Subject: Robot cell for emptying parts bins

Our press shops still empty bins of steel stampings by hand, and we can no longer staff that work. Please design an enclosed robotic bin picking cell. We expect to take 50 a year.

Each cell holds two of our standard bins, 1,219 × 1,219 × 864 mm high, loaded and removed from the front. Supply both bins with the cell. A full bin holds 650 kg of loose parts. The largest part is 380 mm long, weighs 4 kg and is up to 100 mm high lying flat. The cell must reach into every bottom corner. Parts lie either way up, but must leave with the right face up, at the rear, 750 mm above the floor.

The arm is to be your own, so that we have one source of spares: six axes, 12 kg payload and a hollow wrist. Our other tools need a 50 mm bore, eight M4 on a 57.5 mm circle and a 4 mm pin.

With its doors shut the cell may take up 3.2 m in width, 4.1 m in depth and 2.9 m in height. It must weigh under 2 t empty. We move machines with a fork truck from the side, on tines 140 × 50 mm at 745 mm centres. The supply is 400 V three-phase, 16 A, and the cell should average no more than 3 kW. The shops have oil mist and metal dust at 5 to 40 °C, so the arm needs IP54. ISO 10218 and ISO 13857 apply, with safety functions to category 3, PL d.

We aim at a works cost of €150,000. You build special machines, so tooling that only pays back over thousands of pieces is out, and your largest mill takes work 1.2 m long.

Regards,
Head of Production Engineering

## Design

### What the bins and the stampings ask for

Four cases size the cell:

- The arm holds 12 kg, stretched level.
- It holds a 4 kg part by one end of its 380 mm.
- It picks from the farthest bottom corner.
- Both bins are full, 6,400 N each.

The bins set the width: 2 × 1,219, 141 between them and 128 at each side make 2,835 mm.

### Where the arm stands

| Layout | Result |
|---|---|
| Gantry over the bins | To lift a 380 mm part over the rim it needs about 1.2 m of stroke. With guides, wrist and tool, a rigid mast ends near 3.4 m; the limit is 2.9 m. |
| Arm hung between the bins | The roof must carry 250 kg and 3,060 N m. That takes a steel portal, just where the cameras look down. |
| Arm on a pedestal behind the bins | Loads go straight into the base, and the bins stay open above. Chosen. |

The shoulder is at z 1,200, above the bin rims at 1,099. The links are 840 mm and √(1,340² + 215²) = 1,357 mm. The farthest corner is 2,032 mm from J1. With the tool upright, the wrist is then √(1,957² + 668²) = 2,068 mm from the shoulder, and the links reach 2,197 mm.

The pedestal is a 250 × 10 square tube. J2's peak torque tilts it by 0.08 mrad, or 0.19 mm at the wrist. A 150 mm tube with the same wall would give about 1 mm. It is a weldment of its own, because the 2.8 m base won't go on a 1.2 m mill.

### Keeping people out and letting parts out

The front is clad and has polycarbonate windows and doors. The rear is mesh, which is cheaper. Light curtains guard the bin openings, and magnetic locks hold both doors and the service gate.

Round a bin the curtain isn't enough: about 80 mm stay open over its rim and at its outer side, and 25 mm at the centre post. The nearest pick is 110 mm behind the curtain, so at a hand's 2 m/s the arm would have 55 ms to stop. A bin has 11 mm of play to each side, so fixed strips can't close on its walls. They lie 6 mm over its rim instead: one hangs from each door, and three roof the gaps beside the bins for 850 mm. Under each bin, where 235 mm would let someone crawl in, a toe plate leaves 115.

A belt takes parts out under a tunnel 850 mm long. Its slot is 116 mm high, and ISO 13857 allows 120 at that length. This sets the depth: 590 mm of open belt for the drop, then the tunnel.

### Six axes and what they carry

Estimated masses: upper arm 50 kg, elbow 25, forearm 25, wrist 3, harness 7.

With the arm stretched level and the payload's centre 190 mm beyond J5:

J2: (50 × 0.42 + 25 × 0.94 + 25 × 1.6 + 7 × 0.85 + 3 × 2.2 + 12 × 2.39) × 9.81 = 1,233 N m.
J3: (25 × 0.1 + 25 × 0.75 + 3 × 1.36 + 12 × 1.55) × 9.81 = 430 N m.

| Axis | Gearing | Needs, N m | Rated / peak, N m | Motor rpm at full speed |
|---|---|---|---|---|
| J1 | spur 36:94, cycloidal 37:1 | none to hold; about 10 rad/s² at peak, stretched | 980 / 2,450 | 3,380 of 4,500 |
| J2 | cycloidal 121:1 | 1,233 | 1,225 / 3,060 | 4,235 of 4,500 |
| J3 | cycloidal 105:1 | 430 | 490 / 1,200 | 4,640 of 5,000 |
| J4, J5 | spur 1.5:1, hypoid 40:1 | 22, with 12 kg at 190 mm | 33 / 66 | 4,200 and 4,500 of 6,000 |
| J6 | spur 1.5:1, hypoid 15:1, bevel 1.5:1 | 9.4, with 12 kg at 80 mm | 16 / 32 | 5,740 of 6,000, with J5 at full speed too |

J2 is just over its rating, even with aluminium castings beyond J3. Base, turret and upper arm are iron, where mass costs less torque.

The J5 and J6 motors sit at the forearm's root. Each is 130 mm long, and the wrist's throat is only 95 mm wide and must keep its 50 mm bore. Two 12 mm shafts carry their drive forward. A steady bush on each lifts their estimated whirling speed from 4,600 to 7,500 rpm, above the 5,740 of the faster one.

The reducers bring their own angular bearings. J4 and J6 have crossed rollers, and J5 has a thin ball bearing in each cheek.

### Leads through turning joints

Seven leads rise through hollow J1 in a standing tube, held on the axis by a rubber bush, so they twist and don't rub. Two feed the turret motors. Five go on in a 28 mm conduit up the upper arm and cross J3 in a second standing tube, 1.5 mm clear of the motor's hollow shaft. The tool's lead runs on through the forearm and the wrist bore.

### Finding, gripping and turning over

A stereo head and a lamp hang over each bin. The gripper is a 400 N switchable magnet; a 4 kg part weighs 39 N. Held by one end, the part tips about the pole shoes' far edge with 39 × 0.19 = 7.4 N m. Over the 54 mm across both shoes the magnet resists with 400 × 0.027 = 10.8 N m, but over their 36 mm side with only 7.2. So the arm must set the pair of shoes along the part, and move it slowly. Suction would have to seal on oily, pierced stampings. A sprung stroke of 12 mm takes up errors in depth.

A second magnet on a rotary actuator holds the part while the arm takes its other face. That needs about 4 × 9.81 × 0.22 = 9 N m of the actuator's 24.

### Making 50 a year

The cost aim and the tooling limit rule out die casting and moulded covers. Sand patterns, stock profile and printed covers remain.

| Pieces | Material | Process and what it asks |
|---|---|---|
| Base, pedestal, bin frames | S235 | sawn tube and laser-cut plate, welded; the arm's seat is milled after welding |
| Frame | 6063-T6 slotted profile, 45 mm grid | sawn, drilled in a jig; square butt joints |
| Skins, canopy, tunnel | 5052-H32, 2 mm | laser cut, folded |
| Closing strips | 5052-H32, 3 mm, and 6 mm between the bins | laser cut; the side ones folded |
| Arm base, turret, upper arm | cast iron | sand cast on one core; draft, 3 mm stock on machined faces |
| Elbow, motor box, forearm | A356 | sand cast on one core, milled |
| Wrist, drive housing | 6061-T6 | milled from block |
| Motor housings, shields, caps | 6061-T6 | turned; housing flanges milled square |
| Spur gears | 16MnCr5 | hobbed, case-hardened, bore ground |
| Shafts, trunnions, tool flange | C45 | turned; running seats ground |
| Hood, elbow shroud, J3 motor cover, harness clamp | PA12 | sintered |
| Panes | polycarbonate, 6 mm | routed |

Reducers, hypoid and bevel sets, bearings, stators, rotors, brakes, conveyor, cameras and safety devices are bought.

### Building it and getting back in

1. Weld and coat base and pedestal, bolt them together and level.
2. Build the six motors on the bench.
3. Gear up the turret, bolt the arm base under it and set both on the pedestal.
4. Add J2, the upper arm, the finished elbow, the forearm and the wrist.
5. Thread the leads with bare contacts, fit the plugs and fill the grease rooms.
6. Fit cabinet and outfeed, set the zeros, then add frame, closing strips, skins, mesh and doors; slide in the bins last.

For service, the J5 and J6 plugs are reached through a hatch. With the gripper off and its lead unplugged too, four screws release the forearm from its motor box, and four more release each of its two motors.

### Check against the brief

- **Space:** met. 2.88 m wide over the gate handle, 3.69 m deep from light curtain to isolator, 2.62 m high, against 3.2, 4.1 and 2.9.
- **Mass under 2 t:** estimated at 1.7 t; to be weighed.
- **Fork truck:** pockets met, at 745 mm centres, with 165 × 90 mm clear in the tighter one. The bins come out first, as they hang in front of the tines. The cell's middle lies 1.4 m in from the side, so we must ask you for the tines' length and the truck's capacity there.
- **Bins loaded and removed from the front:** missed. They stand on 20 mm rails, with no room for tines beneath, and must be slid in from a table 235 mm high, with 800 kg × 9.81 × 0.2 = 1.6 kN for a full one. That is too much to push by hand, so before release the cell needs a table that latches to the base and draws the bins in and out with its own drive, sized on a measured pull; this adds to the cost. The model that follows doesn't have this table yet.
- **Bottom corners:** met for reach. The tool leans up to about 30° near the walls; those paths are to be tested.
- **12 kg payload:** missed on estimated masses. J2 needs 1,233 N m and is rated 1,225. It must get an aluminium upper arm or a larger reducer, with the sum redone on calculated masses, and then be tested.
- **Tool flange:** met, with a 50 mm bore, eight M4 on a 57.5 mm circle and a 4 mm pin.
- **650 kg a bin:** the floor sees 52 MPa and its cross tubes about 50, of the 235 at which S235 yields. Casters are estimated at 660 kg of their 750; to be tested.
- **Parts:** size met, with 16 mm over a 100 mm part. Magnet grip on curved, oily faces, at a part's end and off the steel bin floor is to be tested.
- **Right face up:** not yet assured. The regrip station is there for it, but with its magnet on its side, friction of about 0.1 on oily steel holds 40 N against the part's 39. So the paddle needs a ledge or a stronger magnet, and then a test.
- **Outfeed height:** met, 749 mm.
- **Supply:** about 1 kW for the arm and at most 1 kW for the low-voltage supplies, against 3 kW; to be tested. Short servo peaks could reach 22 kW and the supply gives 11 kW, so the controller limits the arm's accelerations to keep its draw to 9 kW; with the low-voltage supplies that makes 10.
- **IP54 and 5 to 40 °C:** to be tested.
- **ISO 13857:** met at the tunnel, with no length to spare, and at the front. The 6 mm slots over the rims need 10 mm to the nearest pick and have at least 28. The gaps beside the bins, at most 94 mm wide, need 850 and have 855. The 115 mm under the toe plates need 850 too, and have over 1,400. Not yet shown at the rear: the mesh's 22 mm openings need 120 mm to the moving parts and the 115 mm under its kerbs 850, so the arm's zones must be worked out to suit.
- **ISO 10218, category 3, PL d:** not yet assessed. J1's 370° leave no room for a fixed stop, so its limits rest on two-channel encoders and the safety controller. The risk assessment and each safety function's PL must be done before release.
- **€150,000:** not costed; that takes a priced parts list. Stock profile, simple patterns, printed covers and one motor size for three axes serve it.

Weak spots:

- Changing a bin stops the arm.
- Parts that stand above a bin's rim catch on the closing strips, 6 mm over it. This stays open: we must ask you whether bins can come filled below the rim; if not, they need levelling before they go in.
- Play in J1's spur pair is worth about 0.2 mm at the wrist.

design.py (build123d, millimetres) builds the pieces and their assembly, and ends with product, the parts list, where each made piece names the folder of its shop programs. Its other words: bodies: what moves as one, the first standing still; joins: how the copies of a body hold; joints: a tree, each at 0 in the pose drawn; stops: copies that meet at the end of a range; couples: gears, screws, belts and cables; springs: their two ends; cables: drawn only; order: each copy with the way it comes from, and how far; show: about six seconds of the product at work; carries: the load of its use; yearly: how many are made in a year; spec: the ratings, loads, sizes and flows of such a product; drives: what moves each axis; tools: tool points with their payload. Part 1 of 6:

FILE: design.py
"""Enclosed two-bin picking cell with a six-axis, 12 kg, hollow-wrist arm."""
import functools
import math
from bisect import bisect
from collections import defaultdict
from contextlib import contextmanager
from dataclasses import dataclass
from itertools import accumulate

from build123d import *


# ---------------------------------------------------------------- sizes of the cell
GRID = 45  # the profile system's module
HALF = GRID / 2
SLOT, LIP, SLOT_DEEP, CORE_BORE = 8.2, 4.5, 12.5, 6.8
WIDTH, DEPTH, EAVE, CANOPY_RUN = 2835, 3520, 2197, 420
TOP = EAVE + CANOPY_RUN  # the canopy rises at 45 degrees
SIDE = WIDTH / 2
WALL_X, INNER_X = SIDE - HALF, SIDE - GRID  # middle and inner face of the side walls
CASTER_H, CASTER_STEM, PAD_T = 100, 14, 15
BEAM_H, BEAM_W, WIDE_BEAM_W, BEAM_WALL = 100, 150, 200, 5
BASE_LOW = CASTER_H + PAD_T
BASE_TOP = BASE_LOW + BEAM_H
FORK_Y = (1270, 2015)  # front faces of the two fork tubes
CAP_T = 5
TIE_X = (-1050, -150, 150, 750)  # beams between the fork tubes
TIE_Y0, TIE_Y1 = FORK_Y[0] + WIDE_BEAM_W, FORK_Y[1]
BEAM_X = SIDE - BEAM_W / 2
FOOT_T, FOOT_L = 20, 145  # plates under the posts, and the rails under the bins
DECK = BASE_TOP + FOOT_T
HEADER_LOW = EAVE - 2 * GRID
SILL_LOW, LINTEL_LOW = 1125, 2062
STILE_Y = (1080, 1575)  # middles of the side walls' uprights
MAIN_END = 2205  # rear face of the clad part
MAIN_POST_Y = MAIN_END - 1.5 * GRID
FORK_BOLT_Y = MAIN_POST_Y + 55  # the rivet nuts in the rear fork tube stand in a row along its back wall, clear of the tine
TIE_BEAM_Y, STRUT_Y, CAMERA_BEAM_Y = 405, 530, 645
FENCE_START = MAIN_END + 10
FENCE_MID = 1350
GATE_POST_Y = 3135
SKIN_T, SKIN_R, FLANGE = 2, 2, 45
WINDOW = (45, 1125, 1170)  # the skin's cut-out: from y, to y, above z
SKIN_SCREW_Z = (400, 1060, 1310, 1640, 2085)
FRONT_FLANGES = ((305, 1160), (1290, HEADER_LOW - 1))  # they leave the post bare for the light curtain's brackets
REAR_SCREW_Z = (400, 1050, 1900)
ROOF_SCREW_Y = (480, 1250, 2020)
BATTEN_AT, BATTEN_T = (140, 450), 6  # screws along the canopy's slope
CANOPY_W = INNER_X - 1  # of each half
CANOPY_SCREW_X = (-590, 0, 590)
PANE_T, TRIM_T, TUCK = 6, 8, 12.4  # the trim round panes reaches this far into the slots
PANE_TUCK = 10.4  # the rubber behind a pane's edge takes its growth
MESH_TUCK = 10.5  # a mesh panel is 4 smaller than its slots, and stands on the lower one's floor
MESH_PITCH, MESH_WIRE = 25, 3
DOOR_GAP, DOOR_LOW = 3, 1179
DOOR_W, DOOR_H = INNER_X - GRID - 2 * DOOR_GAP, HEADER_LOW - DOOR_GAP - DOOR_LOW
HINGE_Z, HINGE_H, HINGE_T = (1445, 1955), 50, 7
HANDLE_Z, HANDLE_SPAN = 1700, 120
LATCH_W, LATCH_L, LATCH_T, LATCH_LOW, LATCH_HOLES = 30, 150, 15, 1990, (20, 80)
LOCK_Z, LOCK_FACE, GATE_STOP_Z = 2040, 6, 1000
GUSSET, GUSSET_W, GUSSET_T = 45, 38, 6
GATE_W, GATE_H, GATE_LOW = 779, 2268, 210
GATE_HINGE_Z, GATE_HANDLE_Z, GATE_LATCH_Z = (500, 1200, 2200), 1660, 1345
SPLICE_Z = (600, 1690)
GATE_BAY = (GATE_H - 6 * GRID) / 3
CURTAIN, CURTAIN_L, CURTAIN_LOW, CURTAIN_OFF = 40, 935, 235, 8
BRACKET_T, BRACKET_H, BRACKET_SLOT_Z, BRACKET_SLOT_L = 3, 65, (25, 50), 22
BIN, BIN_H, BIN_X, BIN_FRONT = 1219, 864, 680, 35
BIN_TUBE, BIN_WALL, BIN_SHEET, BIN_FLOOR = 45, 3, 2, 3
BIN_FRAME = BIN - 2 * BIN_SHEET
BIN_SENSOR, BIN_SENSOR_Z, BIN_SENSOR_GAP, SENSOR_POST_H = (40, 40, 54), 320, 13, 165  # behind each bin, whose stops set the gap; 28 is assured
SENSOR_POST_Y = BIN_FRONT + BIN + BIN_SENSOR_GAP + BIN_SENSOR[2]
RAIL_W, RAIL_L, RAIL_Y, RAIL_X = 40, 1100, 155, (90, 1270)
BIN_STOP_H = 70
RIVET_NUTS = {6: (9, 12, 14.5, 6.5), 8: (11, 14, 18, 8)}  # countersunk, for tube walls: hole, head, length, thread
GUIDE, GUIDE_T, GUIDE_L, GUIDE_Y, GUIDE_X = 50, 5, 1000, 200, (56, 1304)
STRIP_LOW, STRIP_T, STRIP_LAP, STRIP_Y = DECK + BIN_H + 6, 3, 40, (50, 900)  # closing strips over the bins' rims; ISO 13857 table 4: a hand in the gaps beside the bins is kept down for 850
CENTRE_STRIP_T, STRIP_POST_H, STRIP_MID = 6, STRIP_LOW - BASE_TOP - GUIDE_T, sum(STRIP_Y) / 2
ARM_Y, ARM_Z = 1690, 775  # where J1 meets the pedestal's top
COLUMN, COLUMN_WALL, TABLE, TABLE_T, TABLE_SEAT = 250, 10, 400, 25, 1  # pedestal
TABLE_LOW = ARM_Z + TABLE_SEAT - TABLE_T
PEDESTAL_BOLTS, PEDESTAL_DOWELS = 330, [(0, -165), (0, 165)]
MIDDLE_CASTER_X = 300  # a pair under each fork tube, astride the pedestal
EARTH_AT = (165, 0, FOOT_T)  # the frame's earth stud on the pedestal's foot
TIE_MID = (TIE_Y0 + TIE_Y1) / 2
STAND, STAND_TOP, REGRIP_H = 100, 860, 60  # regrip station
POSE_CAMERA_X = {s: TIE_X[0] + 135 + s * 250 for s in (-1, 1)}
CABINET = (600, 470, 700)
ISOLATOR, ISOLATOR_Z = (110, 160, 90), 900  # outside, on the rear wall
CONVEYOR_X, CONVEYOR_Y, CONVEYOR_TOP = -500, (2130, 3620), 750  # outfeed
CONVEYOR_W, CONVEYOR_H, BELT_W, CONVEYOR_LEG = 520, 80, 450, 40
TUNNEL_L, TUNNEL_END, TUNNEL_H, TUNNEL_LAP = 850, DEPTH + 50, 115, 50  # ISO 13857 table 4: a slot of up to 120 is safe 850 from the hazard; parts lie flat, up to 100 high

# ---------------------------------------------------------------- sizes of the arm
SHOULDER_H, SHOULDER_OUT, UPPER_ARM, ELBOW_RISE, FOREARM, WRIST = 425, 75, 840, 215, 1340, 90
PASSAGE = 50  # clear bore through the forearm and wrist
STOCK = 3  # on cast faces that are machined
SLIP, LOOSE = 0.04, 0.1  # play of a small and a large pilot
SNUG, TIGHT, SHRUNK = 0.01, 0.02, 0.06  # interference of a bearing's, a hub's and a large ring's seat
DOWELS = {4: 14, 6: 24, 8: 20, 12: 30}  # the length of each size
DOWEL_TRAVEL = 1  # a dowel that clocks a piece round a pilot or another dowel goes into a slot that points there
STATOR_PINS, STATOR_PIN_DEEP = {3: 8, 4: 10}, 3  # likewise; how far they stand in a stator's back iron
ZERO_MARK = 3  # two of these dimples line up at an axis's zero
CLAMP = 0.1  # a bearing's ring stands this far proud under the plate that clamps it
BEARINGS = {"6205": (25, 52, 15), "6007": (35, 62, 14), "6001": (12, 28, 8), "3000": (10, 26, 12), "688": (8, 16, 5), "6808": (40, 52, 7)}
WAVE_WASHERS = {"6205": (51.6, 43.5, 0.6, 2.4), "6007": (61.6, 52, 0.6, 2.4), "6001": (27.6, 23, 0.3, 1.4)}  # outside, bore, strip, working height
THRUST_WASHER, PINION_SHIM, END_SHIM = (12, 18, 1), (10, 16, 0.5), (5, 10, 0.5)  # DIN 988 rings
BEARING_SHIM, RING_SHIM_T = (48, 51.8, 0.3), 0.5  # each shim's thickness is chosen at assembly, within 0.2 of these
BALL_THRUST = (12, 21, 5)  # F12-21M
# Drawn cup needle bearing HK1210; its seat alone holds the cup and gives it its size.
NEEDLE_BEARING_BORE = 12  # shaft diameter, inside the needles
NEEDLE_BEARING_OD = 16  # outside diameter
NEEDLE_BEARING_L = 10  # width
NEEDLE_BEARING_NEEDLE = 1.5  # needle diameter
NEEDLE_BEARING_N = 22  # needles
NEEDLE_BEARING_WALL = 0.5  # cup wall
NEEDLES = (NEEDLE_BEARING_BORE, NEEDLE_BEARING_OD, NEEDLE_BEARING_L)
NEEDLE_SEAT = {"steel": NEEDLE_BEARING_OD - 0.02, "aluminium": NEEDLE_BEARING_OD - 0.03}  # N6 and R6


@dataclass(frozen=True)
class Connector:
    """Angled flange socket with its plug: three phases and earth, and behind a barrier eight contacts for brake and encoder."""
    thread: int
    amps: int
    flange: int
    pitch: float  # of the flange's four screws
    screw: float
    hole: int  # under the flange, for its spigot and wires
    rise: int  # from the flange's seat to the plug's axis
    mouth: int  # from the flange's middle
    engaged: int
    plug: float
    plug_l: int

    screws = property(lambda c: corners(c.pitch, c.pitch))


M15, M23 = Connector(15, 14, 25, 19.8, 2.5, 11, 16, 22, 10, 18.7, 42), Connector(23, 30, 35, 29, 3, 18, 26, 40, 18, 28, 78)
SOCKET_T, SOCKET_SPIGOT = 3, 2


@dataclass(frozen=True)
class Motor:
    """AC servo motor. Its flange bears on z = 0, its body stands toward +z."""
    name: str
    stator: int
    stack: int
    rotor: int
    seat: int  # the shaft under the rotor
    body: int
    flange: int
    flange_t: int
    pcd: int
    bolt: int
    pilot: int
    pilot_h: int
    bearing: str
    seal: int
    nose: int
    nose_l: int
    nose_end: int
    key: tuple  # width, height, length, depth in the shaft
    tie: float
    cap: int
    brake: int
    brake_l: int
    brake_pcd: int
    brake_screw: float
    tail: int
    lengths: tuple  # of its flange, tie and brake screws
    brake_key: tuple
    socket: Connector
    lead_hole: int
    shrink: float  # the stator's interference, which centres it and takes its heat; it is gone at about 100 C
    pin: int  # takes the stator's torque, hot or cold: 560 N and 46 MPa at the large motor's peak
    bore: int = 0

    journal = property(lambda m: BEARINGS[m.bearing][0])
    race = property(lambda m: BEARINGS[m.bearing][1])
    race_w = property(lambda m: BEARINGS[m.bearing][2])
    journal_seat = property(lambda m: m.journal + SNUG)
    nose_seat = property(lambda m: m.nose + TIGHT * (1 if m.nose < 12 else 2))
    wave = property(lambda m: WAVE_WASHERS[m.bearing])
    wall = property(lambda m: 8 + m.race_w - m.pilot_h)  # inner face of the front wall
    end = property(lambda m: m.wall + m.stack + 10)  # the housing's rear face
    shield = property(lambda m: m.end + m.race_w)  # the shield's rear face
    tail_end = property(lambda m: m.shield + m.brake_l)  # the brake's rear face
    board = property(lambda m: m.tail_end + (14 if m.bore else 19))  # inner face of the cap's end
    fluted = property(lambda m: m.cap == m.body)  # its cap is as wide as its body, and has a flute for each tie screw
    cap_wall = property(lambda m: 6.5 if m.fluted else 3)
    cap_rim = property(lambda m: m.shield + (12 if m.fluted else 3))  # where the tie screws bear
    ties = property(lambda m: circle_of((m.stator + m.body) / 2, 4, 45))
    pin_z = property(lambda m: m.wall + 3 + m.stack // 2)
    bolts = property(lambda m: circle_of(m.pcd, 4, 45))
    brake_screws = property(lambda m: circle_of(m.brake_pcd, 3, 30))
    brake_hub = property(lambda m: m.tail + (12 if m.tail > 10 else 6))
    brake_key_z = property(lambda m: m.shield + 1 + m.brake_key[2] / 2)
    lead_y = property(lambda m: m.brake_pcd / 2 + 1)  # where the stator's leads pass the shield
    key_z = property(lambda m: m.nose_l / 2 - m.nose_end)


LARGE = Motor("Large", 115, 80, 70, 34, 131, 136, 14, 150, 8, 110, 4, "6205", 40, 24, 24, 50, (8, 7, 20, 4), 4, 114, 103, 44, 90, 5, 20, (25, 25, 50), (6, 6, 25, 3.5), M23, 8, 0.1, 4)
MEDIUM = Motor("Medium", 100, 52, 60, 42, 116, 120, 12, 135, 8, 95, 4, "6007", 52, 34, 18, 50, (4, 4, 14, 2.5), 4, 100, 87, 32, 72, 4, 34, (25, 25, 40), (4, 4, 20, 2.5), M15, 6, 0.1, 4, 25)
SMALL = Motor("Small", 46, 52, 26, 16, 56, 58, 7, 66, 4, 40, 3, "6001", 22, 10, 10, 25, (3, 3, 8, 1.8), 2.5, 56, 42, 22, 35, 2.5, 8, (14, 25, 25), (2, 2, 8, 1.2), M15, 5, 0.05, 3)
FLUTE, FLUTE_PCD, SOCKET_FLAT = 12, 58, 3  # milled into the small cap
BOARD_D, BOARD_T, BOARD_HOLES, CAP_END = 40, 1.6, [(-15.5, 0), (15.5, 0)], 6
BOARD_SPACER = (6, 3.2, 3)  # outside, bore, length; it holds the board's tracks off the cap
BOARD_HEADERS = {"line": (0, -14), "thermistor": (0, 15)}  # both open toward the brake
ENCODER_MAGNET, HOLDER, HOLDER_SHANK = (6, 3), (10, 10.5), (4, 7)  # diameter and length of each; the magnet runs 2.7 from the sensor
HOLDER_FIT = 0.025  # H7/s6
LEADS = {"J1": 10, "J2": 10, "J3": 8, "J4": 6.5, "J5": 6.5, "J6": 6.5, "tool": 4}  # one screened cable for each motor, and one for the gripper


@dataclass(frozen=True)
class Reducer:
    """Cycloidal reducer with its own angular bearings and seal. Its input side lies on z = 0."""
    pilot: int
    pilot_l: int
    flange: int
    flange_t: int
    body: int
    carrier: int
    length: int
    case_pcd: int
    case_screw: int
    hub_pcd: int
    hub_screw: int
    sleeve: int  # the input's outer diameter
    ratio: int
    case_count: int
    hub_count: int
    dowel: int  # from the axis to the pin that clocks the link on the output

    case_holes = property(lambda r: circle_of(r.case_pcd, r.case_count, 180 / r.case_count))
    hub_holes = property(lambda r: circle_of(r.hub_pcd, r.hub_count, 180 / r.hub_count))


J1_GEAR = Reducer(200, 25, 250, 22, 204, 170, 78, 228, 10, 130, 12, 84, 37, 8, 8, 65)
J2_GEAR = Reducer(170, 15, 221, 22, 184, 150, 73, 202, 8, 112, 10, 38, 121, 16, 16, 36)
J3_GEAR = Reducer(124, 10, 172, 16, 140, 112, 63, 156, 6, 80, 8, 46, 105, 16, 12, 30)
REGISTER = 3  # how deep a reducer's output sits in its link

# Base and turret, measured from the foot below the turret's top.
FOOT, FOOT_BOLTS, FOOT_H, BASE_H, BASE_ROOF, BASE_BACK, BASE_TAIL = 343, 290, 30, 160, 125, -240, 206
FOOT_DOWELS = [(-155, 0), (155, 0)]
PLUG_PLATE, PLUG_PLATE_T, PLUG_Z, PLUG_SCREWS = (190, 130), 4, 66, [(a * 85, b * 50) for a in (-1, 1) for b in (-1, 1)]
J1_TOP = BASE_H - REGISTER + J1_GEAR.length  # the reducer's input side
TURRET_LOW, TURRET_TOP, CHAMBER_TOP, J1_MOTOR_Z = J1_TOP - J1_GEAR.pilot_l, 288, 270, 292
TURRET_R, TURRET_DRAFT = 131, 2
J1_MODULE, J1_TEETH, J1_GEAR_W, J1_SPIGOT, J1_GEAR_PCD = 2, (36, 94), 20, 64, 75
J1_MOTOR = (-104, -78)
J1_MOTOR_ANGLE = math.degrees(math.atan2(J1_MOTOR[1], J1_MOTOR[0]))
CABLE_TUBE, END_WASHER, IDLER_WASHER = (45, 41), (32, 8), (18, 3)
LEAD_BUSH, LEAD_GUIDE_T, LEAD_GUIDE_H, LEAD_GUIDE_SCREWS = (36, 25, 12), 5, 16, [(0, -38), (0, 38)]  # the bush's outside, bore and length
CLIP_ANGLE, CLIP_Z, CLIP_EYE, CLIP_SCREW = -62, 215, 16.8, (0, -23)  # the clip in which the conduit starts, low on the turret's side, where the upper arm passes over it
CHEEK_X, SHOULDER_R = (30, 70), 112  # faces and radius of the turret's upright
HOOD_LOW, HOOD_WALL, HOOD_LUG_T, HOOD_LUGS = 318, 3, 8, (5, 45, 90)
VISOR_Y, VISOR_LOW = -165, 505  # the wall that hangs across the hood's open back
HOOD = [(-168, -25, 150, 120, 545, 3.5, 330), (-110, -70, 190, 100, 566, 3.5, 330), (-20, -95, 214, 90, 572, 3.5, 330), (90, -95, 216, 92, 568, 3.5, 330), (208, -95, 212, 100, 560, 3.5, 330)]

# Upper arm: x runs from J2 to J3, y backward, z outward from the arm's middle plane.
ARM_PARTING, ARM_WALL = 150, 10
ARM_ROWS = [(*row, ARM_PARTING) for row in (
    (-105, -105, 105, 128, 210, 4), (15, -104, 106, 128, 212, 4), (150, -58, 116, 128, 218, 3.5), (350, -5, 148, 130, 220, 3), (520, 5, 145, 126, 212, 3),
    (650, -12, 122, 117, 200, 3), (755, -54, 96, 108, 182, 3.5), (825, -78, 80, 105, 171, 4), (920, -80, 80, 105, 170, 4))]
CORE_HOLES, CORE_HOLE = [(270, 58), (450, 75), (630, 58)], 34
ARM_BOSS, ARM_BOSS_R = (100, 55, 219), 24  # the three-cornered boss over the shoulder: middle of its face, and its corners' radius
J2_FACE, J3_FACE = CHEEK_X[1] - J2_GEAR.pilot_l + J2_GEAR.length - REGISTER, 100
HUBS = {"Shoulder": (0, J2_GEAR, J2_FACE, 132, 150, 218), "Elbow": (UPPER_ARM, J3_GEAR, J3_FACE, 98, 127, 176)}  # x, reducer, inner face, well, its floor, outer face
BUFFERS, BUFFER = [(145, 30, 120), (UPPER_ARM - 102, 8, 104)], (22, 30)  # their seats on the inner face; diameter and height
J2_RANGE, J3_RANGE = [-100, 160], [-90, 220]
STOP_T, OVERRUN = 20, 1.5  # the stop plates, and how many degrees they lie beyond the controller's limits
ELBOW_TUBE, TUBE_MOUTH = (22, 20), (28, 32, 4)  # the standing tube in the J3 motor; seat, flange and flange height of its two mouths
J3_SEAL, J3_SEAL_SEAT, J3_LAND = (35, 47, 7), 7.5, 12  # in the upper arm, on the reducer's input: it keeps the grease out of the hollow shaft, and so off brake and encoder
COVER_T, CLAMP_AT, CLAMP_SCREWS, CLAMP_EYE, CONDUIT = 4, (715, 50, 205), [(-13, 0), (13, 0)], (55, 44), 28
CLAMP_ROOT, CLAMP_SLIT, CLAMP_JAW, PINCH_AT, PINCH_SEAT = (0, 12), 4, 35, 26, 10  # the slit, the jaw's end and the pinch screw from the eye's centre, and the seats of head and nut from the slit's middle

# Elbow and forearm: x forward from J3, y up, z to the right.
ELBOW_R, ELBOW_FACES, ELBOW_RIM, ELBOW_WEB = 90, (10, 50), -4, (-14, 48)
J4_SEAL, SEAL_SHIM = (110, 135, 10), (126, 134.6, 0.5)  # shuts the grease room at the front; the shim holds it off the bearing's turning ring
BARREL, BARREL_X, BARREL_MOUTH = 194, (155, 305), J4_SEAL[1]
J4_BEARING, J4_BEARING_X, J4_PCD = (80, 165, 22), 295, (97, 148)
SPINDLE, SPINDLE_FLANGE, SPINDLE_FLANGE_X, J4_RING_X, J4_RING = 60, J4_SEAL[0], 283, 268, (108, 132)
DRIVE_LEAN, J4_OFFSET, DRIVE_PAD, DRIVE_H, DRIVE_PLATE_T = 15, 30, 92, 36, 8
PINION_D, MESH_GAP = 12, 0.3
SPUR_MODULE, SPUR_TEETH, SPUR_W, SPUR_ROOM = 1, (20, 30), 10, 22
THRUST_RACE, KEEPER_T, KEEPER_PCD, WHEEL_HUB, NUT_H = BEARINGS["3000"], 4, 34, 5, 5  # what holds a hypoid pinion against its thrust
THRUST_SEAT = THRUST_RACE[2] - CLAMP
SPUR_CENTRES = SPUR_MODULE * sum(SPUR_TEETH) / 2
HYPOID = {"J4": 40, "J5": 40, "J6": 15}
BEVEL = 1.5
BOX_X, BOX_SIZE, BOX_WALL, BOX_FLOOR, BOX_BOLTS = (J4_BEARING_X + J4_BEARING[2], 490), (142, 196, 50), 7, 14, (100, 140)
MOTOR_PLATE_T, SHAFT_Z, TUBE_BOLTS = 14, 56, (84, 52)
FORK_L, FORK_PLATE_T, TUBE_DOWELS = 205, 10, [(-46, 0), (46, 0)]
RING_DOWEL = (10, 8.3, 9)  # round two of the box's screws
HATCH, HATCH_COVER, HATCH_Z = 70, (92, 92, 2), 75  # over the plugs of J5 and J6
TUBE_X = (BOX_X[1] + MOTOR_PLATE_T, FOREARM - FORK_L - FORK_PLATE_T)
TUBE_ROWS = [(x, -w, w, -h, h, n, 0) for x, w, h, n in ((495, 77, 62, 2.5), (640, 77, 60, 2.5), (800, 75, 54, 2.5), (960, 74, 50, 2.5), (1050, 75, 51, 2.7), (1105, 83, 59, 4.5), (1144, 85, 60, 5))]  # its cored inside clears the drive shafts by 6
TUBE_WALL, TUBE_END, TUBE_WINDOW = 6, 20, (69, 32)
GUIDE_TUBE, GUIDE_SEAT = 54, 5  # bonded in the motor plate; keeps the tool's lead off the drive shafts
STEADY_X, STEADY_BUSH = 640, (12, 15, 12)  # a third bearing lifts the drive shafts' whirling speed from 4600 to 7500 rpm; with J5 and J6 both at full speed they turn at 5740

# Wrist: x forward from J5.
FORK_H, FORK_W, FORK_GAP, FORK_R, FORK_THROAT, FORK_ROUND = 58, 84, 47.5, 50, -112, 6
CHEEK_FACE, CHEEK_FLOOR, CHEEK_WELL, CHEEK_STEP, CHEEK_PCD, CHEEK_COVER_T = 82, 56.5, 86, -60, 93, 2
PINION_AT, PINION_TIP, WRIST_RING = (-24, 63), -16, (56, 80)
RING_FACE, RING_SEAT, RING_BACK = PINION_AT[1] + PINION_D / 2 + MESH_GAP, 71, 77
HEAD, HEAD_X, EAR, EAR_R, EAR_SEAT = 92, (25, 68), 36, 28, 44
TRUNNION_PCD, IDLER, IDLER_PLAY = 30, (40.5, 62), 0.05
GUARD_X, GUARD_SLEEVE, X_RING, X_RING_SEAT = (14, 32), 52.5, 1.8, 55.6  # the cover of the bevel gears, and the seal on its sleeve
GUARD_LEAD_IN = (1.5, 20)  # length and angle of the cone that takes the X-ring onto the sleeve
FLANGE_END = 30.3  # clear of the bevel ring's shoulder, so that this ring seats on the J6 bearing alone
J6_BEARING, FLANGE_D, FLANGE_PCD, RETAINER_PCD, RETAINER_T = (60, 76, 8), 65, 57.5, 84, 10

# Gripper: z from the tool flange
SPRING_D, SPRING_WIRE, SPRING_COILS, SPRING_FREE = 22, 2.2, 5, 46
SHOE, CROSS_PIN = (22, 36, 6), (5, 40)
SLEEVE_L, PLUNGER, PLUNGER_Z, SPRING_SEAT, STROKE, CROSS_PIN_Z, SHOE_H = 78, 25, (50, 102), 15, 12, 64, 12


# ---------------------------------------------------------------- helpers
PX, NX, PY, NY, PZ, NZ = (Vector(v) for v in ((1, 0, 0), (-1, 0, 0), (0, 1, 0), (0, -1, 0), (0, 0, 1), (0, 0, -1)))
ON_FLOOR = (Align.CENTER, Align.CENTER, Align.MIN)
PITCH = {2.5: 0.45, 3: 0.5, 4: 0.7, 5: 0.8, 6: 1, 8: 1.25, 10: 1.5, 12: 1.75, 16: 2}
TAP_DRILL = {2.5: 2.05, 3: 2.5, 4: 3.3, 5: 4.2, 6: 5, 8: 6.8, 10: 8.5, 12: 10.2, 16: 14}
CLEAR = {2.5: 2.9, 3: 3.4, 4: 4.5, 5: 5.5, 6: 6.6, 8: 9, 10: 11, 12: 13.5, 16: 17.5}
CAP_HEAD = {2.5: (4.5, 2), 3: (5.5, 2.5), 4: (7, 3), 5: (8.5, 4), 6: (10, 5), 8: (13, 6), 10: (16, 8), 12: (18, 10), 16: (24, 14)}  # ISO 4762: head, key
BUTTON_HEAD = {3: (5.7, 1.65, 2), 4: (7.6, 2.2, 2.5), 6: (10.5, 3.3, 4)}  # ISO 7380: head, height, key
NUT_M4 = (7, 3.2)  # ISO 4032: flats, height
HOLES = []  # every drilled hole of the piece being built, for its drilling jig
CUTS, TURNED = [], []  # likewise its milled features, and its turned outline


def spot(at, z=PZ, x=None):
    """The place with its origin at `at` and its z (and x) axis as given."""
    z = Vector(z)
    return Plane(origin=at, z_dir=z, x_dir=x or (PX if abs(z.X) < 0.9 else PY).cross(z).cross(z) * -1).location


def point(place, at):
    return (place * Pos(at)).position


def way(place, along):
    return point(place, along) - place.position


def circle_of(pcd, count, start=0):
    """Points (u, v) of a bolt circle."""
    turns = [math.radians(start + 360 * k / count) for k in range(count)]
    return [(pcd / 2 * math.cos(t), pcd / 2 * math.sin(t)) for t in turns]


def corners(u, v):
    return [(a * u / 2, b * v / 2) for a in (-1, 1) for b in (-1, 1)]


def at_z(points, z):
    return [(u, v, z) for u, v in points]


def rod(at, along, d, length):
    return Solid.make_cylinder(d / 2, length, Plane(spot(at, along)))


def drill(points, along, d, depth, tap=False, ream=False, blind=False, sink=0, reach=0):
    """Cuts holes into the part being built. A blind hole ends in the drill's point; a blind thread is drilled three pitches deeper, or on to `reach`."""
    bit, deep = TAP_DRILL[d] if tap else d, reach or (depth + 3 * PITCH[d] if tap and blind else depth)
    HOLES.extend(dict(at=tuple(Vector(at)), along=tuple(Vector(along)), d=d, bit=bit, depth=depth, deep=deep, tap=tap, ream=ream, blind=blind, sink=sink) for at in points)
    mouth = [(sink / 2, -0.01), (d / 2, (sink - d) / 2)] if sink else [(d / 2, -0.01)]
    end = [(d / 2, depth)] + ([(bit / 2, depth), (bit / 2, deep)] if deep > depth else []) + [(0, deep + 0.3 * bit * blind)]
    tool = Solid.revolve(Face(Wire.make_polygon([(r, 0, z) for r, z in [(0, -0.01), *mouth, *end]])), 360, Axis.Z)
    if points:
        add([spot(at, along) * tool for at in points], mode=Mode.SUBTRACT)


def long_holes(points, along, d, length, depth):
    """Slots through sheet, which run along x."""
    HOLES.extend(dict(at=at, along=tuple(along), d=d, travel=length - d) for at in points)
    for at in points:
        extrude(spot(at, along, PX) * oblong(length, d, d / 2), depth, dir=along, mode=Mode.SUBTRACT)


def grease_ways(ports):
    """Each port is (place, with its z pointing out; thread; length of its passage; the piece that shuts it)."""
    for place, d, length, _ in ports:
        drill([place.position], way(place, NZ), d, d + 3, tap=True, blind=True, reach=length)


def zero_mark(at, along):
    drill([at], along, ZERO_MARK, 1.5, blind=True)


def radial(frame, angle, r, z):
    """The place at radius r round the frame's z, facing outward."""
    return frame * Rot(0, 0, angle) * spot((r, 0, z), PX)


def disc(d, u=0, v=0):
    with BuildSketch() as round_:
        with Locations((u, v)):
            Circle(d / 2)
    return round_.sketch


def oblong(w, h, r, u=0, v=0):
    with BuildSketch() as outline:
        with Locations((u, v)):
            RectangleRounded(w, h, r) if 2 * r < min(w, h) else SlotOverall(max(w, h), min(w, h), rotation=90 * (h > w))
    return outline.sketch


def belt(*circles):
    """Sketch of the outline that a belt would take round these (u, v, r) circles, given anticlockwise."""
    touch = []
    for (u0, v0, r0), (u1, v1, r1) in zip(circles, circles[1:] + circles[:1]):
        angle = math.atan2(v1 - v0, u1 - u0) - math.acos((r0 - r1) / math.hypot(u1 - u0, v1 - v0))
        touch.append([(u + r * math.cos(angle), v + r * math.sin(angle)) for u, v, r in ((u0, v0, r0), (u1, v1, r1))])
    with BuildSketch() as outline:
        with BuildLine():
            for (a, b), (c, _) in zip(touch, touch[1:] + touch[:1]):
                Line(a, b)
                TangentArc(b, c, tangent=Vector(b) - Vector(a))
        make_face()
    return outline.sketch


def machined(kind, floor, sketch, depth, what):
    CUTS.append(dict(kind=kind, floor=floor, sketch=sketch, depth=depth, what=what))


def pocket(floor, sketch, depth, what="pocket"):
    """Mills away what lies over the sketch, from `depth` above the place down to it."""
    machined("pocket", floor, sketch, depth, what)
    extrude(floor * sketch, depth + 1, dir=way(floor, PZ), mode=Mode.SUBTRACT)


def face_off(floor, sketch, stock, what="face"):
    """Faces the stock off a pad that lies within the sketch."""
    machined("face", floor, sketch, stock, what)
    extrude(floor * sketch, stock + 1, dir=way(floor, PZ), mode=Mode.SUBTRACT)


def spot_face(floor, points, d, depth, what="spot faces"):
    """Flat-bottomed holes down to the place."""
    CUTS.append(dict(kind="spot", floor=floor, points=points, d=d, depth=depth, what=what))
    add([rod(point(floor, (u, v, 0)), way(floor, PZ), d, depth + 1) for u, v in points], mode=Mode.SUBTRACT)


def dowel_slot(first, second, along, d, depth):
    """Mills a dowel's slot at `second`, pointing at the pilot or dowel at `first`; both lie on the face that it is cut into."""
    floor = spot(Vector(second) + along * depth, -along, Vector(second) - Vector(first))
    pocket(floor, oblong(d + DOWEL_TRAVEL, d, d / 2), depth, "dowel slot")


def dowel_seats(pair, along, d, depth, blind=True):
    """A reamed hole and a slot, for two dowels that stand in the mating piece."""
    drill(pair[:1], along, d, depth, ream=True, blind=blind)
    dowel_slot(*pair, along, d, depth + 0.5 * (not blind))


def drafted(sketch, z0, mid, z1, angle=1.5):
    """Adds a cast prism that has this outline at its parting `mid` and draws in toward z0 and z1."""
    for z in (z0, z1):
        if z != mid:
            extrude(Pos(0, 0, mid) * sketch, abs(z - mid), dir=PZ if z > mid else NZ, taper=angle)


def cone(at, along, d0, d1, length):
    return Solid.make_cone(d0 / 2, d1 / 2, length, Plane(spot(at, along)))


def turned(outline):
    """Adds the solid of revolution about z with this half section of (diameter, z) points."""
    TURNED[:] = outline
    return revolve(half_section(outline), Axis.Z)


def half_section(outline):
    """Sketch of a turned piece's half section from (diameter, z) points."""
    with BuildSketch(Plane.XZ) as half:
        Polygon(*[(d / 2, z) for d, z in outline], align=None)
    return half.sketch


def ring(outer, bore, z0, z1):
    """Sketch of a plain ring's half section."""
    return half_section([(bore, z0), (outer, z0), (outer, z1), (bore, z1)])


# ---------------------------------------------------------------- standard parts
@functools.cache
def make_cap_screw(d, length):
    head, key = CAP_HEAD[d]
    with BuildPart() as screw:
        Cylinder(head / 2, d, align=ON_FLOOR)
        Cylinder(d / 2, length, align=(Align.CENTER, Align.CENTER, Align.MAX))
        with BuildSketch(Plane.XY.offset(d)):
            RegularPolygon(key / 2, 6, major_radius=False)
        extrude(amount=-d / 2, mode=Mode.SUBTRACT)
    return screw.part


@functools.cache
def make_button_screw(d, length):
    head, high, key = BUTTON_HEAD[d]
    with BuildPart() as screw:
        with BuildSketch(Plane.XZ):
            with BuildLine():
                Polyline((0.65 * key, high), (0, high), (0, -length), (d / 2, -length), (d / 2, 0), (head / 2, 0), (head / 2, 0.2 * high))
                RadiusArc((head / 2, 0.2 * high), (0.65 * key, high), -0.6 * head)
            make_face()
        revolve(axis=Axis.Z)
        with BuildSketch(Plane.XY.offset(high)):
            RegularPolygon(key / 2, 6, major_radius=False)
        extrude(amount=-0.6 * high, mode=Mode.SUBTRACT)
    return screw.part


@functools.cache
def make_sunk_screw(d, length):
    head = 2.24 * d  # ISO 10642
    with BuildPart() as screw:
        revolve(half_section([(0, 0), (head, 0), (d, (d - head) / 2), (d, -length), (0, -length)]), Axis.Z)
        with BuildSketch():
            RegularPolygon(0.32 * d, 6, major_radius=False)
        extrude(amount=-0.4 * d, mode=Mode.SUBTRACT)
    return screw.part


def make_nut():
    flats, high = NUT_M4
    with BuildPart() as nut:
        with BuildSketch():
            RegularPolygon(flats / 2, 6, major_radius=False)
            Circle(2, mode=Mode.SUBTRACT)
        extrude(amount=high)
    return nut.part


def make_slot_nut():
    """Slot 8, M6: its shoulders bear under the lips at z = 0, the slot runs along x."""
    with BuildPart() as nut:
        with BuildSketch(Plane.YZ):
            Polygon((-6.75, 0), (-6.75, -4), (-4.35, -6.4), (4.35, -6.4), (6.75, -4), (6.75, 0), (3.9, 0), (3.9, 1.2), (-3.9, 1.2), (-3.9, 0), align=None)
        extrude(amount=11, both=True)
        Cylinder(3, 20, mode=Mode.SUBTRACT)
        with Locations((7.5, 0, LIP - SLOT_DEEP + 2.5)):
            Sphere(2.5)  # sprung against the slot's floor, it keeps the nut where it is put
    return nut.part


def make_grease_nipple():
    with BuildPart() as nipple:  # DIN 71412 A
        revolve(half_section([(0, -5.5), (6, -5.5), (6, 1), (4.6, 1), (4.6, 6.5), (6.5, 8.5), (5, 10.5), (0, 10.5)]), Axis.Z)
        with BuildSketch(Plane.XY.offset(1)):
            RegularPolygon(3.5, 6, major_radius=False)
        extrude(amount=3)
    return nipple.part


def make_grease_plug(d):
    with BuildPart() as plug:
        Cylinder(d / 2, d, align=(Align.CENTER, Align.CENTER, Align.MAX))
        with BuildSketch():
            RegularPolygon(d / 4, 6, major_radius=False)
        extrude(amount=-d / 2, mode=Mode.SUBTRACT)
    return plug.part


def make_dowel(d, length=None):
    length = length or DOWELS[d]
    with BuildPart() as dowel:
        revolve(half_section([(0, 0), (d - 0.6, 0), (d + SNUG, 0.8), (d + SNUG, length - 0.8), (d - 0.6, length), (0, length)]), Axis.Z)
    return dowel.part


def make_ring(outer, bore, width):
    """A bearing ring, magnet, spacer or pin, standing on z = 0."""
    with BuildPart() as plain:
        revolve(ring(outer, bore, 0, width), Axis.Z)
    return plain.part


# ---------------------------------------------------------------- lofted bodies
def section(x, y0, y1, z0, z1, n, mid, slope, side):
    """The outline across X at x: y0 to y1 wide at height mid, z0 to z1 high. n: 2 an ellipse, 3 full, 6 nearly square; (above, below) if they differ. Both halves lean in from mid by slope, the draft."""
    y, half, edges = (y0 + y1) / 2, (y1 - y0) / 2, []
    for high, power in zip((z1 - mid, z0 - mid), n if isinstance(n, tuple) else (n, n)):
        if abs(high) < 1e-6:
            edges.append(Edge.make_line((x, y1, mid), (x, y0, mid)))
            continue
        lean = min(slope * abs(high), 0.6 * half)
        turns = [k * math.pi / 400 for k in range(401)]
        rise = [abs(math.sin(t)) ** (2 / power) if 0 < k < 400 else 0 for k, t in enumerate(turns)]
        fine = [Vector(x, y + (half - lean * r) * math.copysign(abs(math.cos(t)) ** (2 / power), math.cos(t)), mid + high * r) for t, r in zip(turns, rise)]
        run = [0, *accumulate((b - a).length for a, b in zip(fine, fine[1:]))]
        spots = [(bisect(run, s := run[-1] * k / 12) - 1, s) for k in range(1, 12)]
        points = [fine[0], *(fine[i] + (fine[i + 1] - fine[i]) * ((s - run[i]) / (run[i + 1] - run[i])) for i, s in spots), fine[-1]]
        ways = [Vector(0, -lean, way * high).normalized() * (run[-1] / 12) for way in (1, -1)]
        edges.append(Edge.make_spline(points, ways, parameters=list(range(13)), scale=False))
    return Wire([edges[side < 0], Edge.make_line((x, y0, mid), (x, y1, mid))] if side else edges)


def rounded(s, depth, how):
    """Rows that close the end s over depth: a "dome", a barrel about "y" or "z" (which narrows at its tip, for draft), or "flat" with an edge of that radius."""
    x, y0, y1, z0, z1, n, mid = s
    y, out = (y0 + y1) / 2, []
    for f in (0.12, 0.2, 0.3, 0.4, 0.5, 0.6, 0.7, 0.8, 0.87, 0.93, 0.97, 0.99, 1):
        fy, fz = {"dome": (f, f), "y": (1, f), "z": (f, 1 - (1 - f) ** 4 * 1.3), "flat": (1, 1)}[how]
        edge = abs(depth) * (1 - f) * (how == "flat")
        out.append((x + depth * (1 - math.sqrt(1 - f * f)), y + (y0 - y) * fy + edge, y + (y1 - y) * fy - edge, mid + (z0 - mid) * fz + edge, mid + (z1 - mid) * fz - edge, n, mid))
    return out


def even(rows):
    """Rows at even steps, on curves that pass through the given ones and never overshoot them: a loft through uneven sections bulges."""
    flat = [(*r[:5], *(r[5] if isinstance(r[5], tuple) else (r[5], r[5])), r[6]) for r in rows]
    steps = [math.hypot(b[0] - a[0], max(abs(v - u) for u, v in zip(a[1:5], b[1:5]))) for a, b in zip(flat, flat[1:])]
    rates = [[(v - u) / h for u, v in zip(a, b)] for a, b, h in zip(flat, flat[1:], steps)]
    slopes = [rates[0], *([2 * p * q / (p + q) if p * q > 0 else 0 for p, q in zip(a, b)] for a, b in zip(rates, rates[1:])), rates[-1]]
    out, count = [], min(max(round(sum(steps) / 15), 20), 40)
    for i in range(count):
        s, k = i * sum(steps) / (count - 1), 0
        while k < len(steps) - 1 and s > steps[k]:
            s, k = s - steps[k], k + 1
        t, h = s / steps[k], steps[k]
        r = [(1 + 2 * t) * (1 - t) ** 2 * a + t * (1 - t) ** 2 * h * p + t * t * (3 - 2 * t) * b + t * t * (t - 1) * h * q for a, b, p, q in zip(flat[k], flat[k + 1], slopes[k], slopes[k + 1])]
        out.append((*r[:5], (r[5], r[6]), r[7]))
    return out


def laid(rows, wall, start, end, past):
    rows = [(*r[:5], r[5] if len(r) > 5 else 2.5, r[6] if len(r) > 6 else (r[3] + r[4]) / 2) for r in rows]
    if wall:
        slope = lambda k, i: (rows[min(k + 1, len(rows) - 1)][i] - rows[max(k - 1, 0)][i]) / (rows[min(k + 1, len(rows) - 1)][0] - rows[max(k - 1, 0)][0])
        rows = [(r[0], *(r[i] + wall * math.hypot(1, slope(k, i)) * (1 if i % 2 else -1) for i in range(1, 5)), *r[5:]) for k, r in enumerate(rows)]
    for way, how in ((1, start), (-1, end)):
        first, rest = (rows[0], rows[1:]) if way > 0 else (rows[-1], rows[-2::-1])
        first = (first[0] + way * (wall if how else -past * bool(wall)), *first[1:])
        rows = ((rounded(first, way * max(how[0] - wall, 1), how[1]) if how else [first]) + rest)[::way]
    return even(rows)


def body(rows, wall=0.0, start=None, end=None, side=0, past=1.0, draft=1.5, at=Plane.XY):
    """A smooth solid along X through rows (x, y0, y1, z0, z1, n, mid); n and mid may be left off; mid = z0 (a flat bottom) is for solid bodies with square or dome ends only.
    start, end: (depth, "dome", "y", "z" or "flat") closes that end inside the first or last x, round or with an edge radius, and the next row lies further in than depth; None cuts it square and leaves it open.
    With wall: the room inside, which runs past an open end. side: 1 or -1 gives only what lies above or below mid; a room then reaches 1 past it, so that a half shell is the one less the other. at: where X, Y and Z lie."""
    rows = [(*r[:6], r[6] - side * bool(wall)) for r in laid(rows, wall, start, end, past)]
    near = [(rows[max(k - 1, 0)], rows[min(k + 1, len(rows) - 1)]) for k in range(len(rows))]
    steep = [min(math.hypot(1, max(abs(b[1] - a[1]), abs(b[2] - a[2])) / (b[0] - a[0])), 4) for a, b in near]
    return Solid.make_loft([at * section(*r, math.tan(math.radians(draft)) * s, side) for r, s in zip(rows, steep)])


# ---------------------------------------------------------------- base and pedestal
def steel_tube(w, h, wall, length):
    """Rectangular hollow section along z from 0."""
    with BuildSketch() as section:
        RectangleRounded(w, h, 2 * wall)
        RectangleRounded(w - 2 * wall, h - 2 * wall, wall, mode=Mode.SUBTRACT)
    return extrude(section.sketch, length, dir=PZ)


def rivet_nut_holes(points, along, d, wall):
    hole, head, *_ = RIVET_NUTS[d]
    drill(points, along, hole, wall, sink=head)


def make_rivet_nut(d):
    """Flush with z = 0. Its neck is drawn before it is folded."""
    hole, head, length, thread = RIVET_NUTS[d]
    with BuildPart() as nut:
        revolve(half_section([(d + 1, 0), (head, 0), (hole, (hole - head) / 2), (hole, -length), (d, -length), (d, thread - length), (d + 1, thread - length)]), Axis.Z)
    return nut.part


def make_side_beam():
    with BuildPart() as beam:
        steel_tube(BEAM_W, BEAM_H, BEAM_WALL, FORK_Y[0] - CAP_T)
        rivet_nut_holes([(u, BEAM_H / 2, FORK_Y[0] - FOOT_L / 2 - v) for u, v in CORNER_FOOT[3]], NY, 8, BEAM_WALL)
    return beam.part


def make_centre_beam():
    with BuildPart() as beam:
        steel_tube(WIDE_BEAM_W, BEAM_H, BEAM_WALL, FORK_Y[0] - CAP_T)
        rivet_nut_holes([(u, BEAM_H / 2, FORK_Y[0] - FOOT_L / 2 - v) for u, v in CENTRE_FOOT[3]], NY, 8, BEAM_WALL)
    return beam.part


def make_fork_tube(holes=()):
    with BuildPart() as beam:
        steel_tube(WIDE_BEAM_W, BEAM_H, BEAM_WALL, WIDTH)
        rivet_nut_holes([(MAIN_POST_Y - FORK_Y[1] - WIDE_BEAM_W / 2 + v, BEAM_H / 2, SIDE + a * (BEAM_X + u)) for u, v in holes for a in (-1, 1)], NY, 8, BEAM_WALL)
        if holes:  # the rear tube also carries the conveyor
            rivet_nut_holes([(y - FORK_Y[1] - WIDE_BEAM_W / 2, BEAM_H / 2, SIDE + x) for x, y in CONVEYOR_BOLTS], NY, 8, BEAM_WALL)
    return beam.part


def make_tie_beam(holes=()):
    with BuildPart() as beam:
        steel_tube(BEAM_W, BEAM_H, BEAM_WALL, TIE_Y1 - TIE_Y0)
        rivet_nut_holes([(u, BEAM_H / 2, (TIE_Y1 - TIE_Y0) / 2 + v) for u, v in holes], NY, 8, BEAM_WALL)
    return beam.part


def plate(w, h, t, r=5, v=0):
    return extrude(oblong(w, h, r, 0, v), t, dir=PZ)


def make_side_cap():
    with BuildPart() as cap:
        plate(BEAM_W, BEAM_H, CAP_T, 2 * BEAM_WALL)
        drill([(0, 25 - BEAM_H / 2, CAP_T)], NZ, 6, CAP_T)  # vent
    return cap.part


def make_centre_cap():
    with BuildPart() as cap:
        plate(WIDE_BEAM_W, BEAM_H, CAP_T, 2 * BEAM_WALL)
        drill([(0, 25 - BEAM_H / 2, CAP_T)], NZ, 6, CAP_T)  # vent
    return cap.part


def make_caster_pad():
    with BuildPart() as pad:
        plate(BEAM_W, BEAM_W, PAD_T)
        drill([(0, 0, PAD_T)], NZ, 12, PAD_T, tap=True)
    return pad.part


FENCE_PAD_HOLES = [(45, -45), (45, 45)]


def make_fence_pad():
    with BuildPart() as pad:
        plate(3 * GRID, 3 * GRID, PAD_T)
        drill([(0, 0, PAD_T)], NZ, 12, PAD_T, tap=True)
        drill(at_z(FENCE_PAD_HOLES, PAD_T), NZ, CLEAR[6], PAD_T)
    return pad.part


def make_caster():
    """Levelling caster with its pad wound down; the M12 stem stands above z = 0."""
    with BuildPart() as caster:
        revolve(half_section([(0, CASTER_STEM), (12, CASTER_STEM), (12, 0), (74, 0), (74, -8), (62, -10), (62, -16), (84, -20), (84, -62), (94, -68), (94, -88), (60, -92), (60, -CASTER_H), (0, -CASTER_H)]), Axis.Z)
        with Locations(Pos(0, 30, -64) * Rot(0, 90, 0)):
            Cylinder(31.5, 30)  # the wheel, just off the floor
    return caster.part


def make_column():
    with BuildPart() as column:
        steel_tube(COLUMN, COLUMN, COLUMN_WALL, TABLE_LOW - DECK - FOOT_T + TABLE_SEAT)
    return column.part


TABLE_TOOLING = at_z(corners(TABLE - 22, 270), TABLE_T)  # four tie rods, through table and foot, hold the pedestal on the mill


def make_pedestal_pad():
    """Welded on the base; the pedestal is bolted and dowelled to it."""
    with BuildPart() as pad:
        plate(TABLE, TABLE, FOOT_T, 20)
        Cylinder(40, 3 * FOOT_T, mode=Mode.SUBTRACT)
        drill(at_z(corners(PEDESTAL_BOLTS, PEDESTAL_BOLTS), FOOT_T), NZ, 16, FOOT_T, tap=True)
        drill(at_z(PEDESTAL_DOWELS, FOOT_T), NZ, 12, 14.5, ream=True, blind=True)
    return pad.part


def make_column_foot():
    """Its underside is milled flat, and its dowel hole and slot are cut, once the column is welded on."""
    thick = FOOT_T - TABLE_SEAT
    with BuildPart() as foot:
        plate(TABLE, TABLE, FOOT_T, 20)
        Cylinder(40, 3 * FOOT_T, mode=Mode.SUBTRACT)
        face_off(spot((0, 0, TABLE_SEAT), NZ, PX), oblong(TABLE + 4, TABLE + 4, 5), TABLE_SEAT, "underside")
        drill([EARTH_AT], NZ, 8, thick, tap=True)
        drill([(u, v, FOOT_T) for u, v, _ in TABLE_TOOLING], NZ, 8, FOOT_T)
        drill(at_z(corners(PEDESTAL_BOLTS, PEDESTAL_BOLTS), TABLE_SEAT), PZ, CLEAR[16], thick)
        drill(at_z(PEDESTAL_DOWELS[1:], FOOT_T), NZ, 8, FOOT_T)  # lets the slot's cutter in
        dowel_seats(at_z(PEDESTAL_DOWELS, TABLE_SEAT), PZ, 12, thick, blind=False)
    return foot.part


def make_earth_lug():
    with BuildPart() as lug:
        extrude(belt((0, 0, 8), (14, 0, 4)), 2, dir=PZ)
        add(rod((12, 0, 4), PX, 7, 12))
        drill([(0, 0, 0)], PZ, 8.4, 2)
    return lug.part


def make_arm_table():
    """The arm's seat is milled and drilled once the pedestal is welded."""
    seat = TABLE_T - TABLE_SEAT
    with BuildPart() as table:
        plate(TABLE, TABLE, TABLE_T, 20)
        Cylinder(40, 3 * TABLE_T, mode=Mode.SUBTRACT)
        drill(TABLE_TOOLING, NZ, 8, TABLE_T)
        pocket(Pos(0, 0, seat), oblong(FOOT + 6, FOOT + 66, 20, 0, -30), TABLE_SEAT, "seat of the arm")
        drill(at_z(corners(FOOT_BOLTS, FOOT_BOLTS), seat), NZ, 16, seat, tap=True)
        drill(at_z(FOOT_DOWELS, seat), NZ, 12, 18.5, ream=True, blind=True)
    return table.part


# Foot plates: size, the post's core screws from below, and the screws into the base.
CORNER_FOOT = (BEAM_W, FOOT_L, [(52.5, -50), (52.5, -5)], [(-30, 50), (30, 50)])
CENTRE_FOOT = (WIDE_BEAM_W, FOOT_L, [(-22.5, -50), (22.5, -50)], [(-30, 30), (30, 30)])

MAIN_BOLTS = [(u, FORK_BOLT_Y - MAIN_POST_Y) for u in (-55, 0)]
MAIN_FOOT = (BEAM_W, 3 * GRID, [(52.5, -45), (52.5, 45)], [(u, s * v) for u, v in MAIN_BOLTS for s in (-1, 1)])  # one plate for both hands, bolted by the pair of holes at the rear


def foot_plate(w, h, cores, bolts, hand=1):
    plate(w, h, FOOT_T, 3)
    drill([(hand * u, v, 0) for u, v in cores], PZ, CLEAR[8], FOOT_T, sink=18)
    drill([(hand * u, v, FOOT_T) for u, v in bolts], NZ, CLEAR[8], FOOT_T)


def make_corner_foot(hand):
    with BuildPart() as foot:
        foot_plate(*CORNER_FOOT, hand)
    return foot.part


def make_centre_foot():
    with BuildPart() as foot:
        foot_plate(*CENTRE_FOOT)
    return foot.part


def make_main_foot():
    with BuildPart() as foot:
        foot_plate(*MAIN_FOOT)
    return foot.part


def make_bin_rail():
    with BuildPart() as rail:
        Box(RAIL_W, FOOT_T, RAIL_L, align=ON_FLOOR)
    return rail.part


def make_bin_stop():
    with BuildPart() as stop:
        Box(RAIL_W, FOOT_T, BIN_STOP_H, align=ON_FLOOR)
    return stop.part


def make_sensor_post():
    with BuildPart() as post:
        Box(RAIL_W, FOOT_T, SENSOR_POST_H, align=ON_FLOOR)
        drill([(u, -FOOT_T / 2, BIN_SENSOR_Z - BASE_TOP + v) for u, v in SWITCH_HOLES], PY, 6, FOOT_T, tap=True)
    return post.part


def make_toe_plate():
    """Closes the front under a bin, between the beams."""
    with BuildPart() as toe:
        Box(BEAM_X - (BEAM_W + WIDE_BEAM_W) / 2, CAP_T, BEAM_H, align=ON_FLOOR)
    return toe.part


STRIP_POST_X, STRIP_POST_Y = (-10, 10), (-250, 250)  # screws in each post; the posts, from the strip's middle


def make_strip_post():
    """Stands between the bins, on their guides, and carries the centre strip."""
    with BuildPart() as post:
        Box(RAIL_W, FOOT_T, STRIP_POST_H, align=ON_FLOOR)
        drill([(u, 0, STRIP_POST_H) for u in STRIP_POST_X], NZ, 6, 14, tap=True, blind=True)
    return post.part


def make_bin_guide():
    """Steel angle that keeps the bin on its rails."""
    with BuildPart() as guide:
        with BuildSketch():
            Polygon((0, 0), (GUIDE, 0), (GUIDE, GUIDE_T), (GUIDE_T, GUIDE_T), (GUIDE_T, GUIDE), (0, GUIDE), align=None)
        extrude(amount=GUIDE_L)
    return guide.part


# ---------------------------------------------------------------- slotted profile
BARS = {  # cells of 45, length
    "Corner post": (2, EAVE - DECK),
    "Centre post": (2, HEADER_LOW - DECK),
    "Main post": (3, TOP - GRID - DECK),
    "Sill": (2, MAIN_END - 5 * GRID),
    "Lintel": (2, MAIN_END - 5 * GRID),
    "Wall stile": (2, LINTEL_LOW - SILL_LOW - 2 * GRID),
    "Canopy strut": (1, TOP - GRID - LINTEL_LOW - 2 * GRID),
    "Roof rail": (1, MAIN_END - CANOPY_RUN - 2 * SKIN_R),
    "Header": (2, 2 * INNER_X),
    "Cross beam": (2, 2 * INNER_X),
    "Ridge beam": (1, 2 * INNER_X),
    "Left fence post": (2, TOP - BASE_LOW),
    "Right fence post": (2, TOP - BASE_LOW),
    "Left rear post": (2, TOP - BASE_LOW),
    "Right rear post": (2, TOP - BASE_LOW),
    "Fence rail": (3, DEPTH - FENCE_START - 4 * GRID),
    "Fence kerb": (2, DEPTH - FENCE_START - 4 * GRID),
    "Gate head": (3, DEPTH - FENCE_START - 4 * GRID),
    "Gate kerb": (2, DEPTH - FENCE_START - 4 * GRID),
    "Gate post": (2, TOP - BASE_LOW - 5 * GRID),
    "Short rail": (3, DEPTH - GATE_POST_Y - 3 * GRID),
    "Rear head": (3, 2 * INNER_X),
    "Rear kerb": (2, 2 * INNER_X),
    "Rear mullion": (3, TOP - BASE_LOW - 5 * GRID),
    "Rear rail": (3, INNER_X - 1.5 * GRID),
    "Door stile": (1, DOOR_H),
    "Door rail": (1, DOOR_W - 2 * GRID),
    "Gate stile": (1, GATE_H),
    "Gate rail": (1, GATE_W - 2 * GRID),
    "Gate mid rail": (2, GATE_W - 2 * GRID),
}
CROSS_HOLES = defaultdict(set)  # for each bar: (mouth, direction, thickness) of the core screws that pass through it
TAPPED_ENDS = defaultdict(set)  # for each bar: (core's x, z of the end)


def cores_of(cells):
    return [(k - (cells - 1) / 2) * GRID for k in range(cells)]


@functools.cache
def profile_section(cells):
    """45 wide profile of one to three cells along x, with 8 mm slots and M8 cores."""
    core, under = HALF - SLOT_DEEP, HALF - LIP
    slot = [(SLOT / 2, HALF + 1), (SLOT / 2, under), (10, under), (10, core + 3.5), (7.2, core)]
    web = [(HALF - core, 7.2), (HALF - core - 3.5, 10), (9, under + 1.5)]
    with BuildSketch() as section:
        RectangleRounded(cells * GRID, GRID, 3)
        cores = cores_of(cells)
        faces = [Pos(x, 0) * Rot(0, 0, a) for x in cores for a in (0, 180)] + [Pos(cores[0], 0) * Rot(0, 0, 90), Pos(cores[-1], 0) * Rot(0, 0, -90)]
        with Locations(*faces):
            Polygon(*slot[::-1], *[(-u, v) for u, v in slot], align=None, mode=Mode.SUBTRACT)
        with Locations(*[(x, 0) for x in cores]):
            Circle(CORE_BORE / 2, mode=Mode.SUBTRACT)
        with Locations(*corners(cells * GRID - 12.5, GRID - 12.5)):
            Rectangle(6.5, 6.5, mode=Mode.SUBTRACT)
        for x in cores[1:]:
            with Locations((x - HALF, 0)):
                right = [(u, -v) for u, v in web[::-1]] + web
                Polygon(*right, *[(-u, -v) for u, v in right], align=None, mode=Mode.SUBTRACT)
    return section.sketch


def make_bar(name):
    """A length of profile along z, drilled for the core screws of the bars that butt against it and tapped for its own."""
    cells, length = BARS[name]
    with BuildPart() as bar:
        extrude(profile_section(cells), length, dir=PZ)
        for mouth, along, thick in sorted(CROSS_HOLES[name]):
            far, back = tuple(m + a * thick for m, a in zip(mouth, along)), tuple(-a for a in along)
            if along > back or (far, back, thick) not in CROSS_HOLES[name]:  # a bar for both hands is sunk from both sides
                drill([far], back, CLEAR[8], GRID - SLOT_DEEP + 3)
            drill([mouth], along, 14, thick - GRID + SLOT_DEEP - 2)  # lets the head down to the last core
        for x, z in sorted(TAPPED_ENDS[name]):
            drill([(x, 0, z)], NZ if z else PZ, 8, 24, tap=True)
    return bar.part


SPLICE_HOLES, TEE_HOLES, SPLICE_T = corners(55 + 2 * GRID, GRID), corners(4 * GRID, 2 * GRID) + [(0, GRID), (0, -GRID)], 6


def make_splice_plate():
    with BuildPart() as splice:
        plate(55 + 3 * GRID, 2 * GRID, SPLICE_T)
        drill(at_z(SPLICE_HOLES, SPLICE_T), NZ, CLEAR[6], SPLICE_T)
    return splice.part


def make_tee_plate():
    with BuildPart() as tee:
        plate(5 * GRID, 3 * GRID, SPLICE_T)
        drill(at_z(TEE_HOLES, SPLICE_T), NZ, CLEAR[6], SPLICE_T)
    return tee.part


# ---------------------------------------------------------------- panes and mesh
WINDOW_PANE = (STILE_Y[0] - 3 * GRID, BARS["Wall stile"][1])
DOOR_PANE = (DOOR_W - 2 * GRID, DOOR_H - 2 * GRID)
UPPER_BAY, LOWER_BAY = TOP - FENCE_MID - 4.5 * GRID, FENCE_MID - BASE_LOW - 3.5 * GRID
MESHES = {  # the openings that they fill
    "Upper side mesh": (BARS["Fence rail"][1], UPPER_BAY),
    "Lower side mesh": (BARS["Fence rail"][1], LOWER_BAY),
    "Upper rear mesh": (BARS["Rear rail"][1], UPPER_BAY),
    "Lower rear mesh": (BARS["Rear rail"][1], LOWER_BAY),
    "Outfeed mesh": (BARS["Rear rail"][1], LOWER_BAY),
    "Upper narrow mesh": (BARS["Short rail"][1], UPPER_BAY),
    "Lower narrow mesh": (BARS["Short rail"][1], LOWER_BAY),
    "Gate mesh": (BARS["Gate rail"][1], GATE_BAY),
}


PORT_SIZE = (CONVEYOR_W + 30, CONVEYOR_H + TUNNEL_H + 20)  # the outfeed mesh's opening
PORT_AT = (CONVEYOR_X + (INNER_X + 1.5 * GRID) / 2, CONVEYOR_TOP + (TUNNEL_H - CONVEYOR_H) / 2 - BASE_LOW - 2 * GRID - LOWER_BAY / 2)
PANES = {"Window": (*WINDOW_PANE, 8), "Door": (*DOOR_PANE, 74)}  # the opening, and what is cut off each corner


def pane_outline(w, h, notch, tuck):
    """Reaches into the slots, with its corners cut off."""
    with BuildSketch() as outline:
        Rectangle(w + 2 * tuck, h + 2 * tuck)
        chamfer(outline.vertices(), notch)
    return outline.sketch


def make_pane(kind):
    with BuildPart() as pane:
        extrude(pane_outline(*PANES[kind], PANE_TUCK), PANE_T / 2, both=True)
    return pane.part


def trim_length(kind, side):
    return round(PANES[kind][side] - 2 * max(0, PANES[kind][2] - PANE_TUCK))
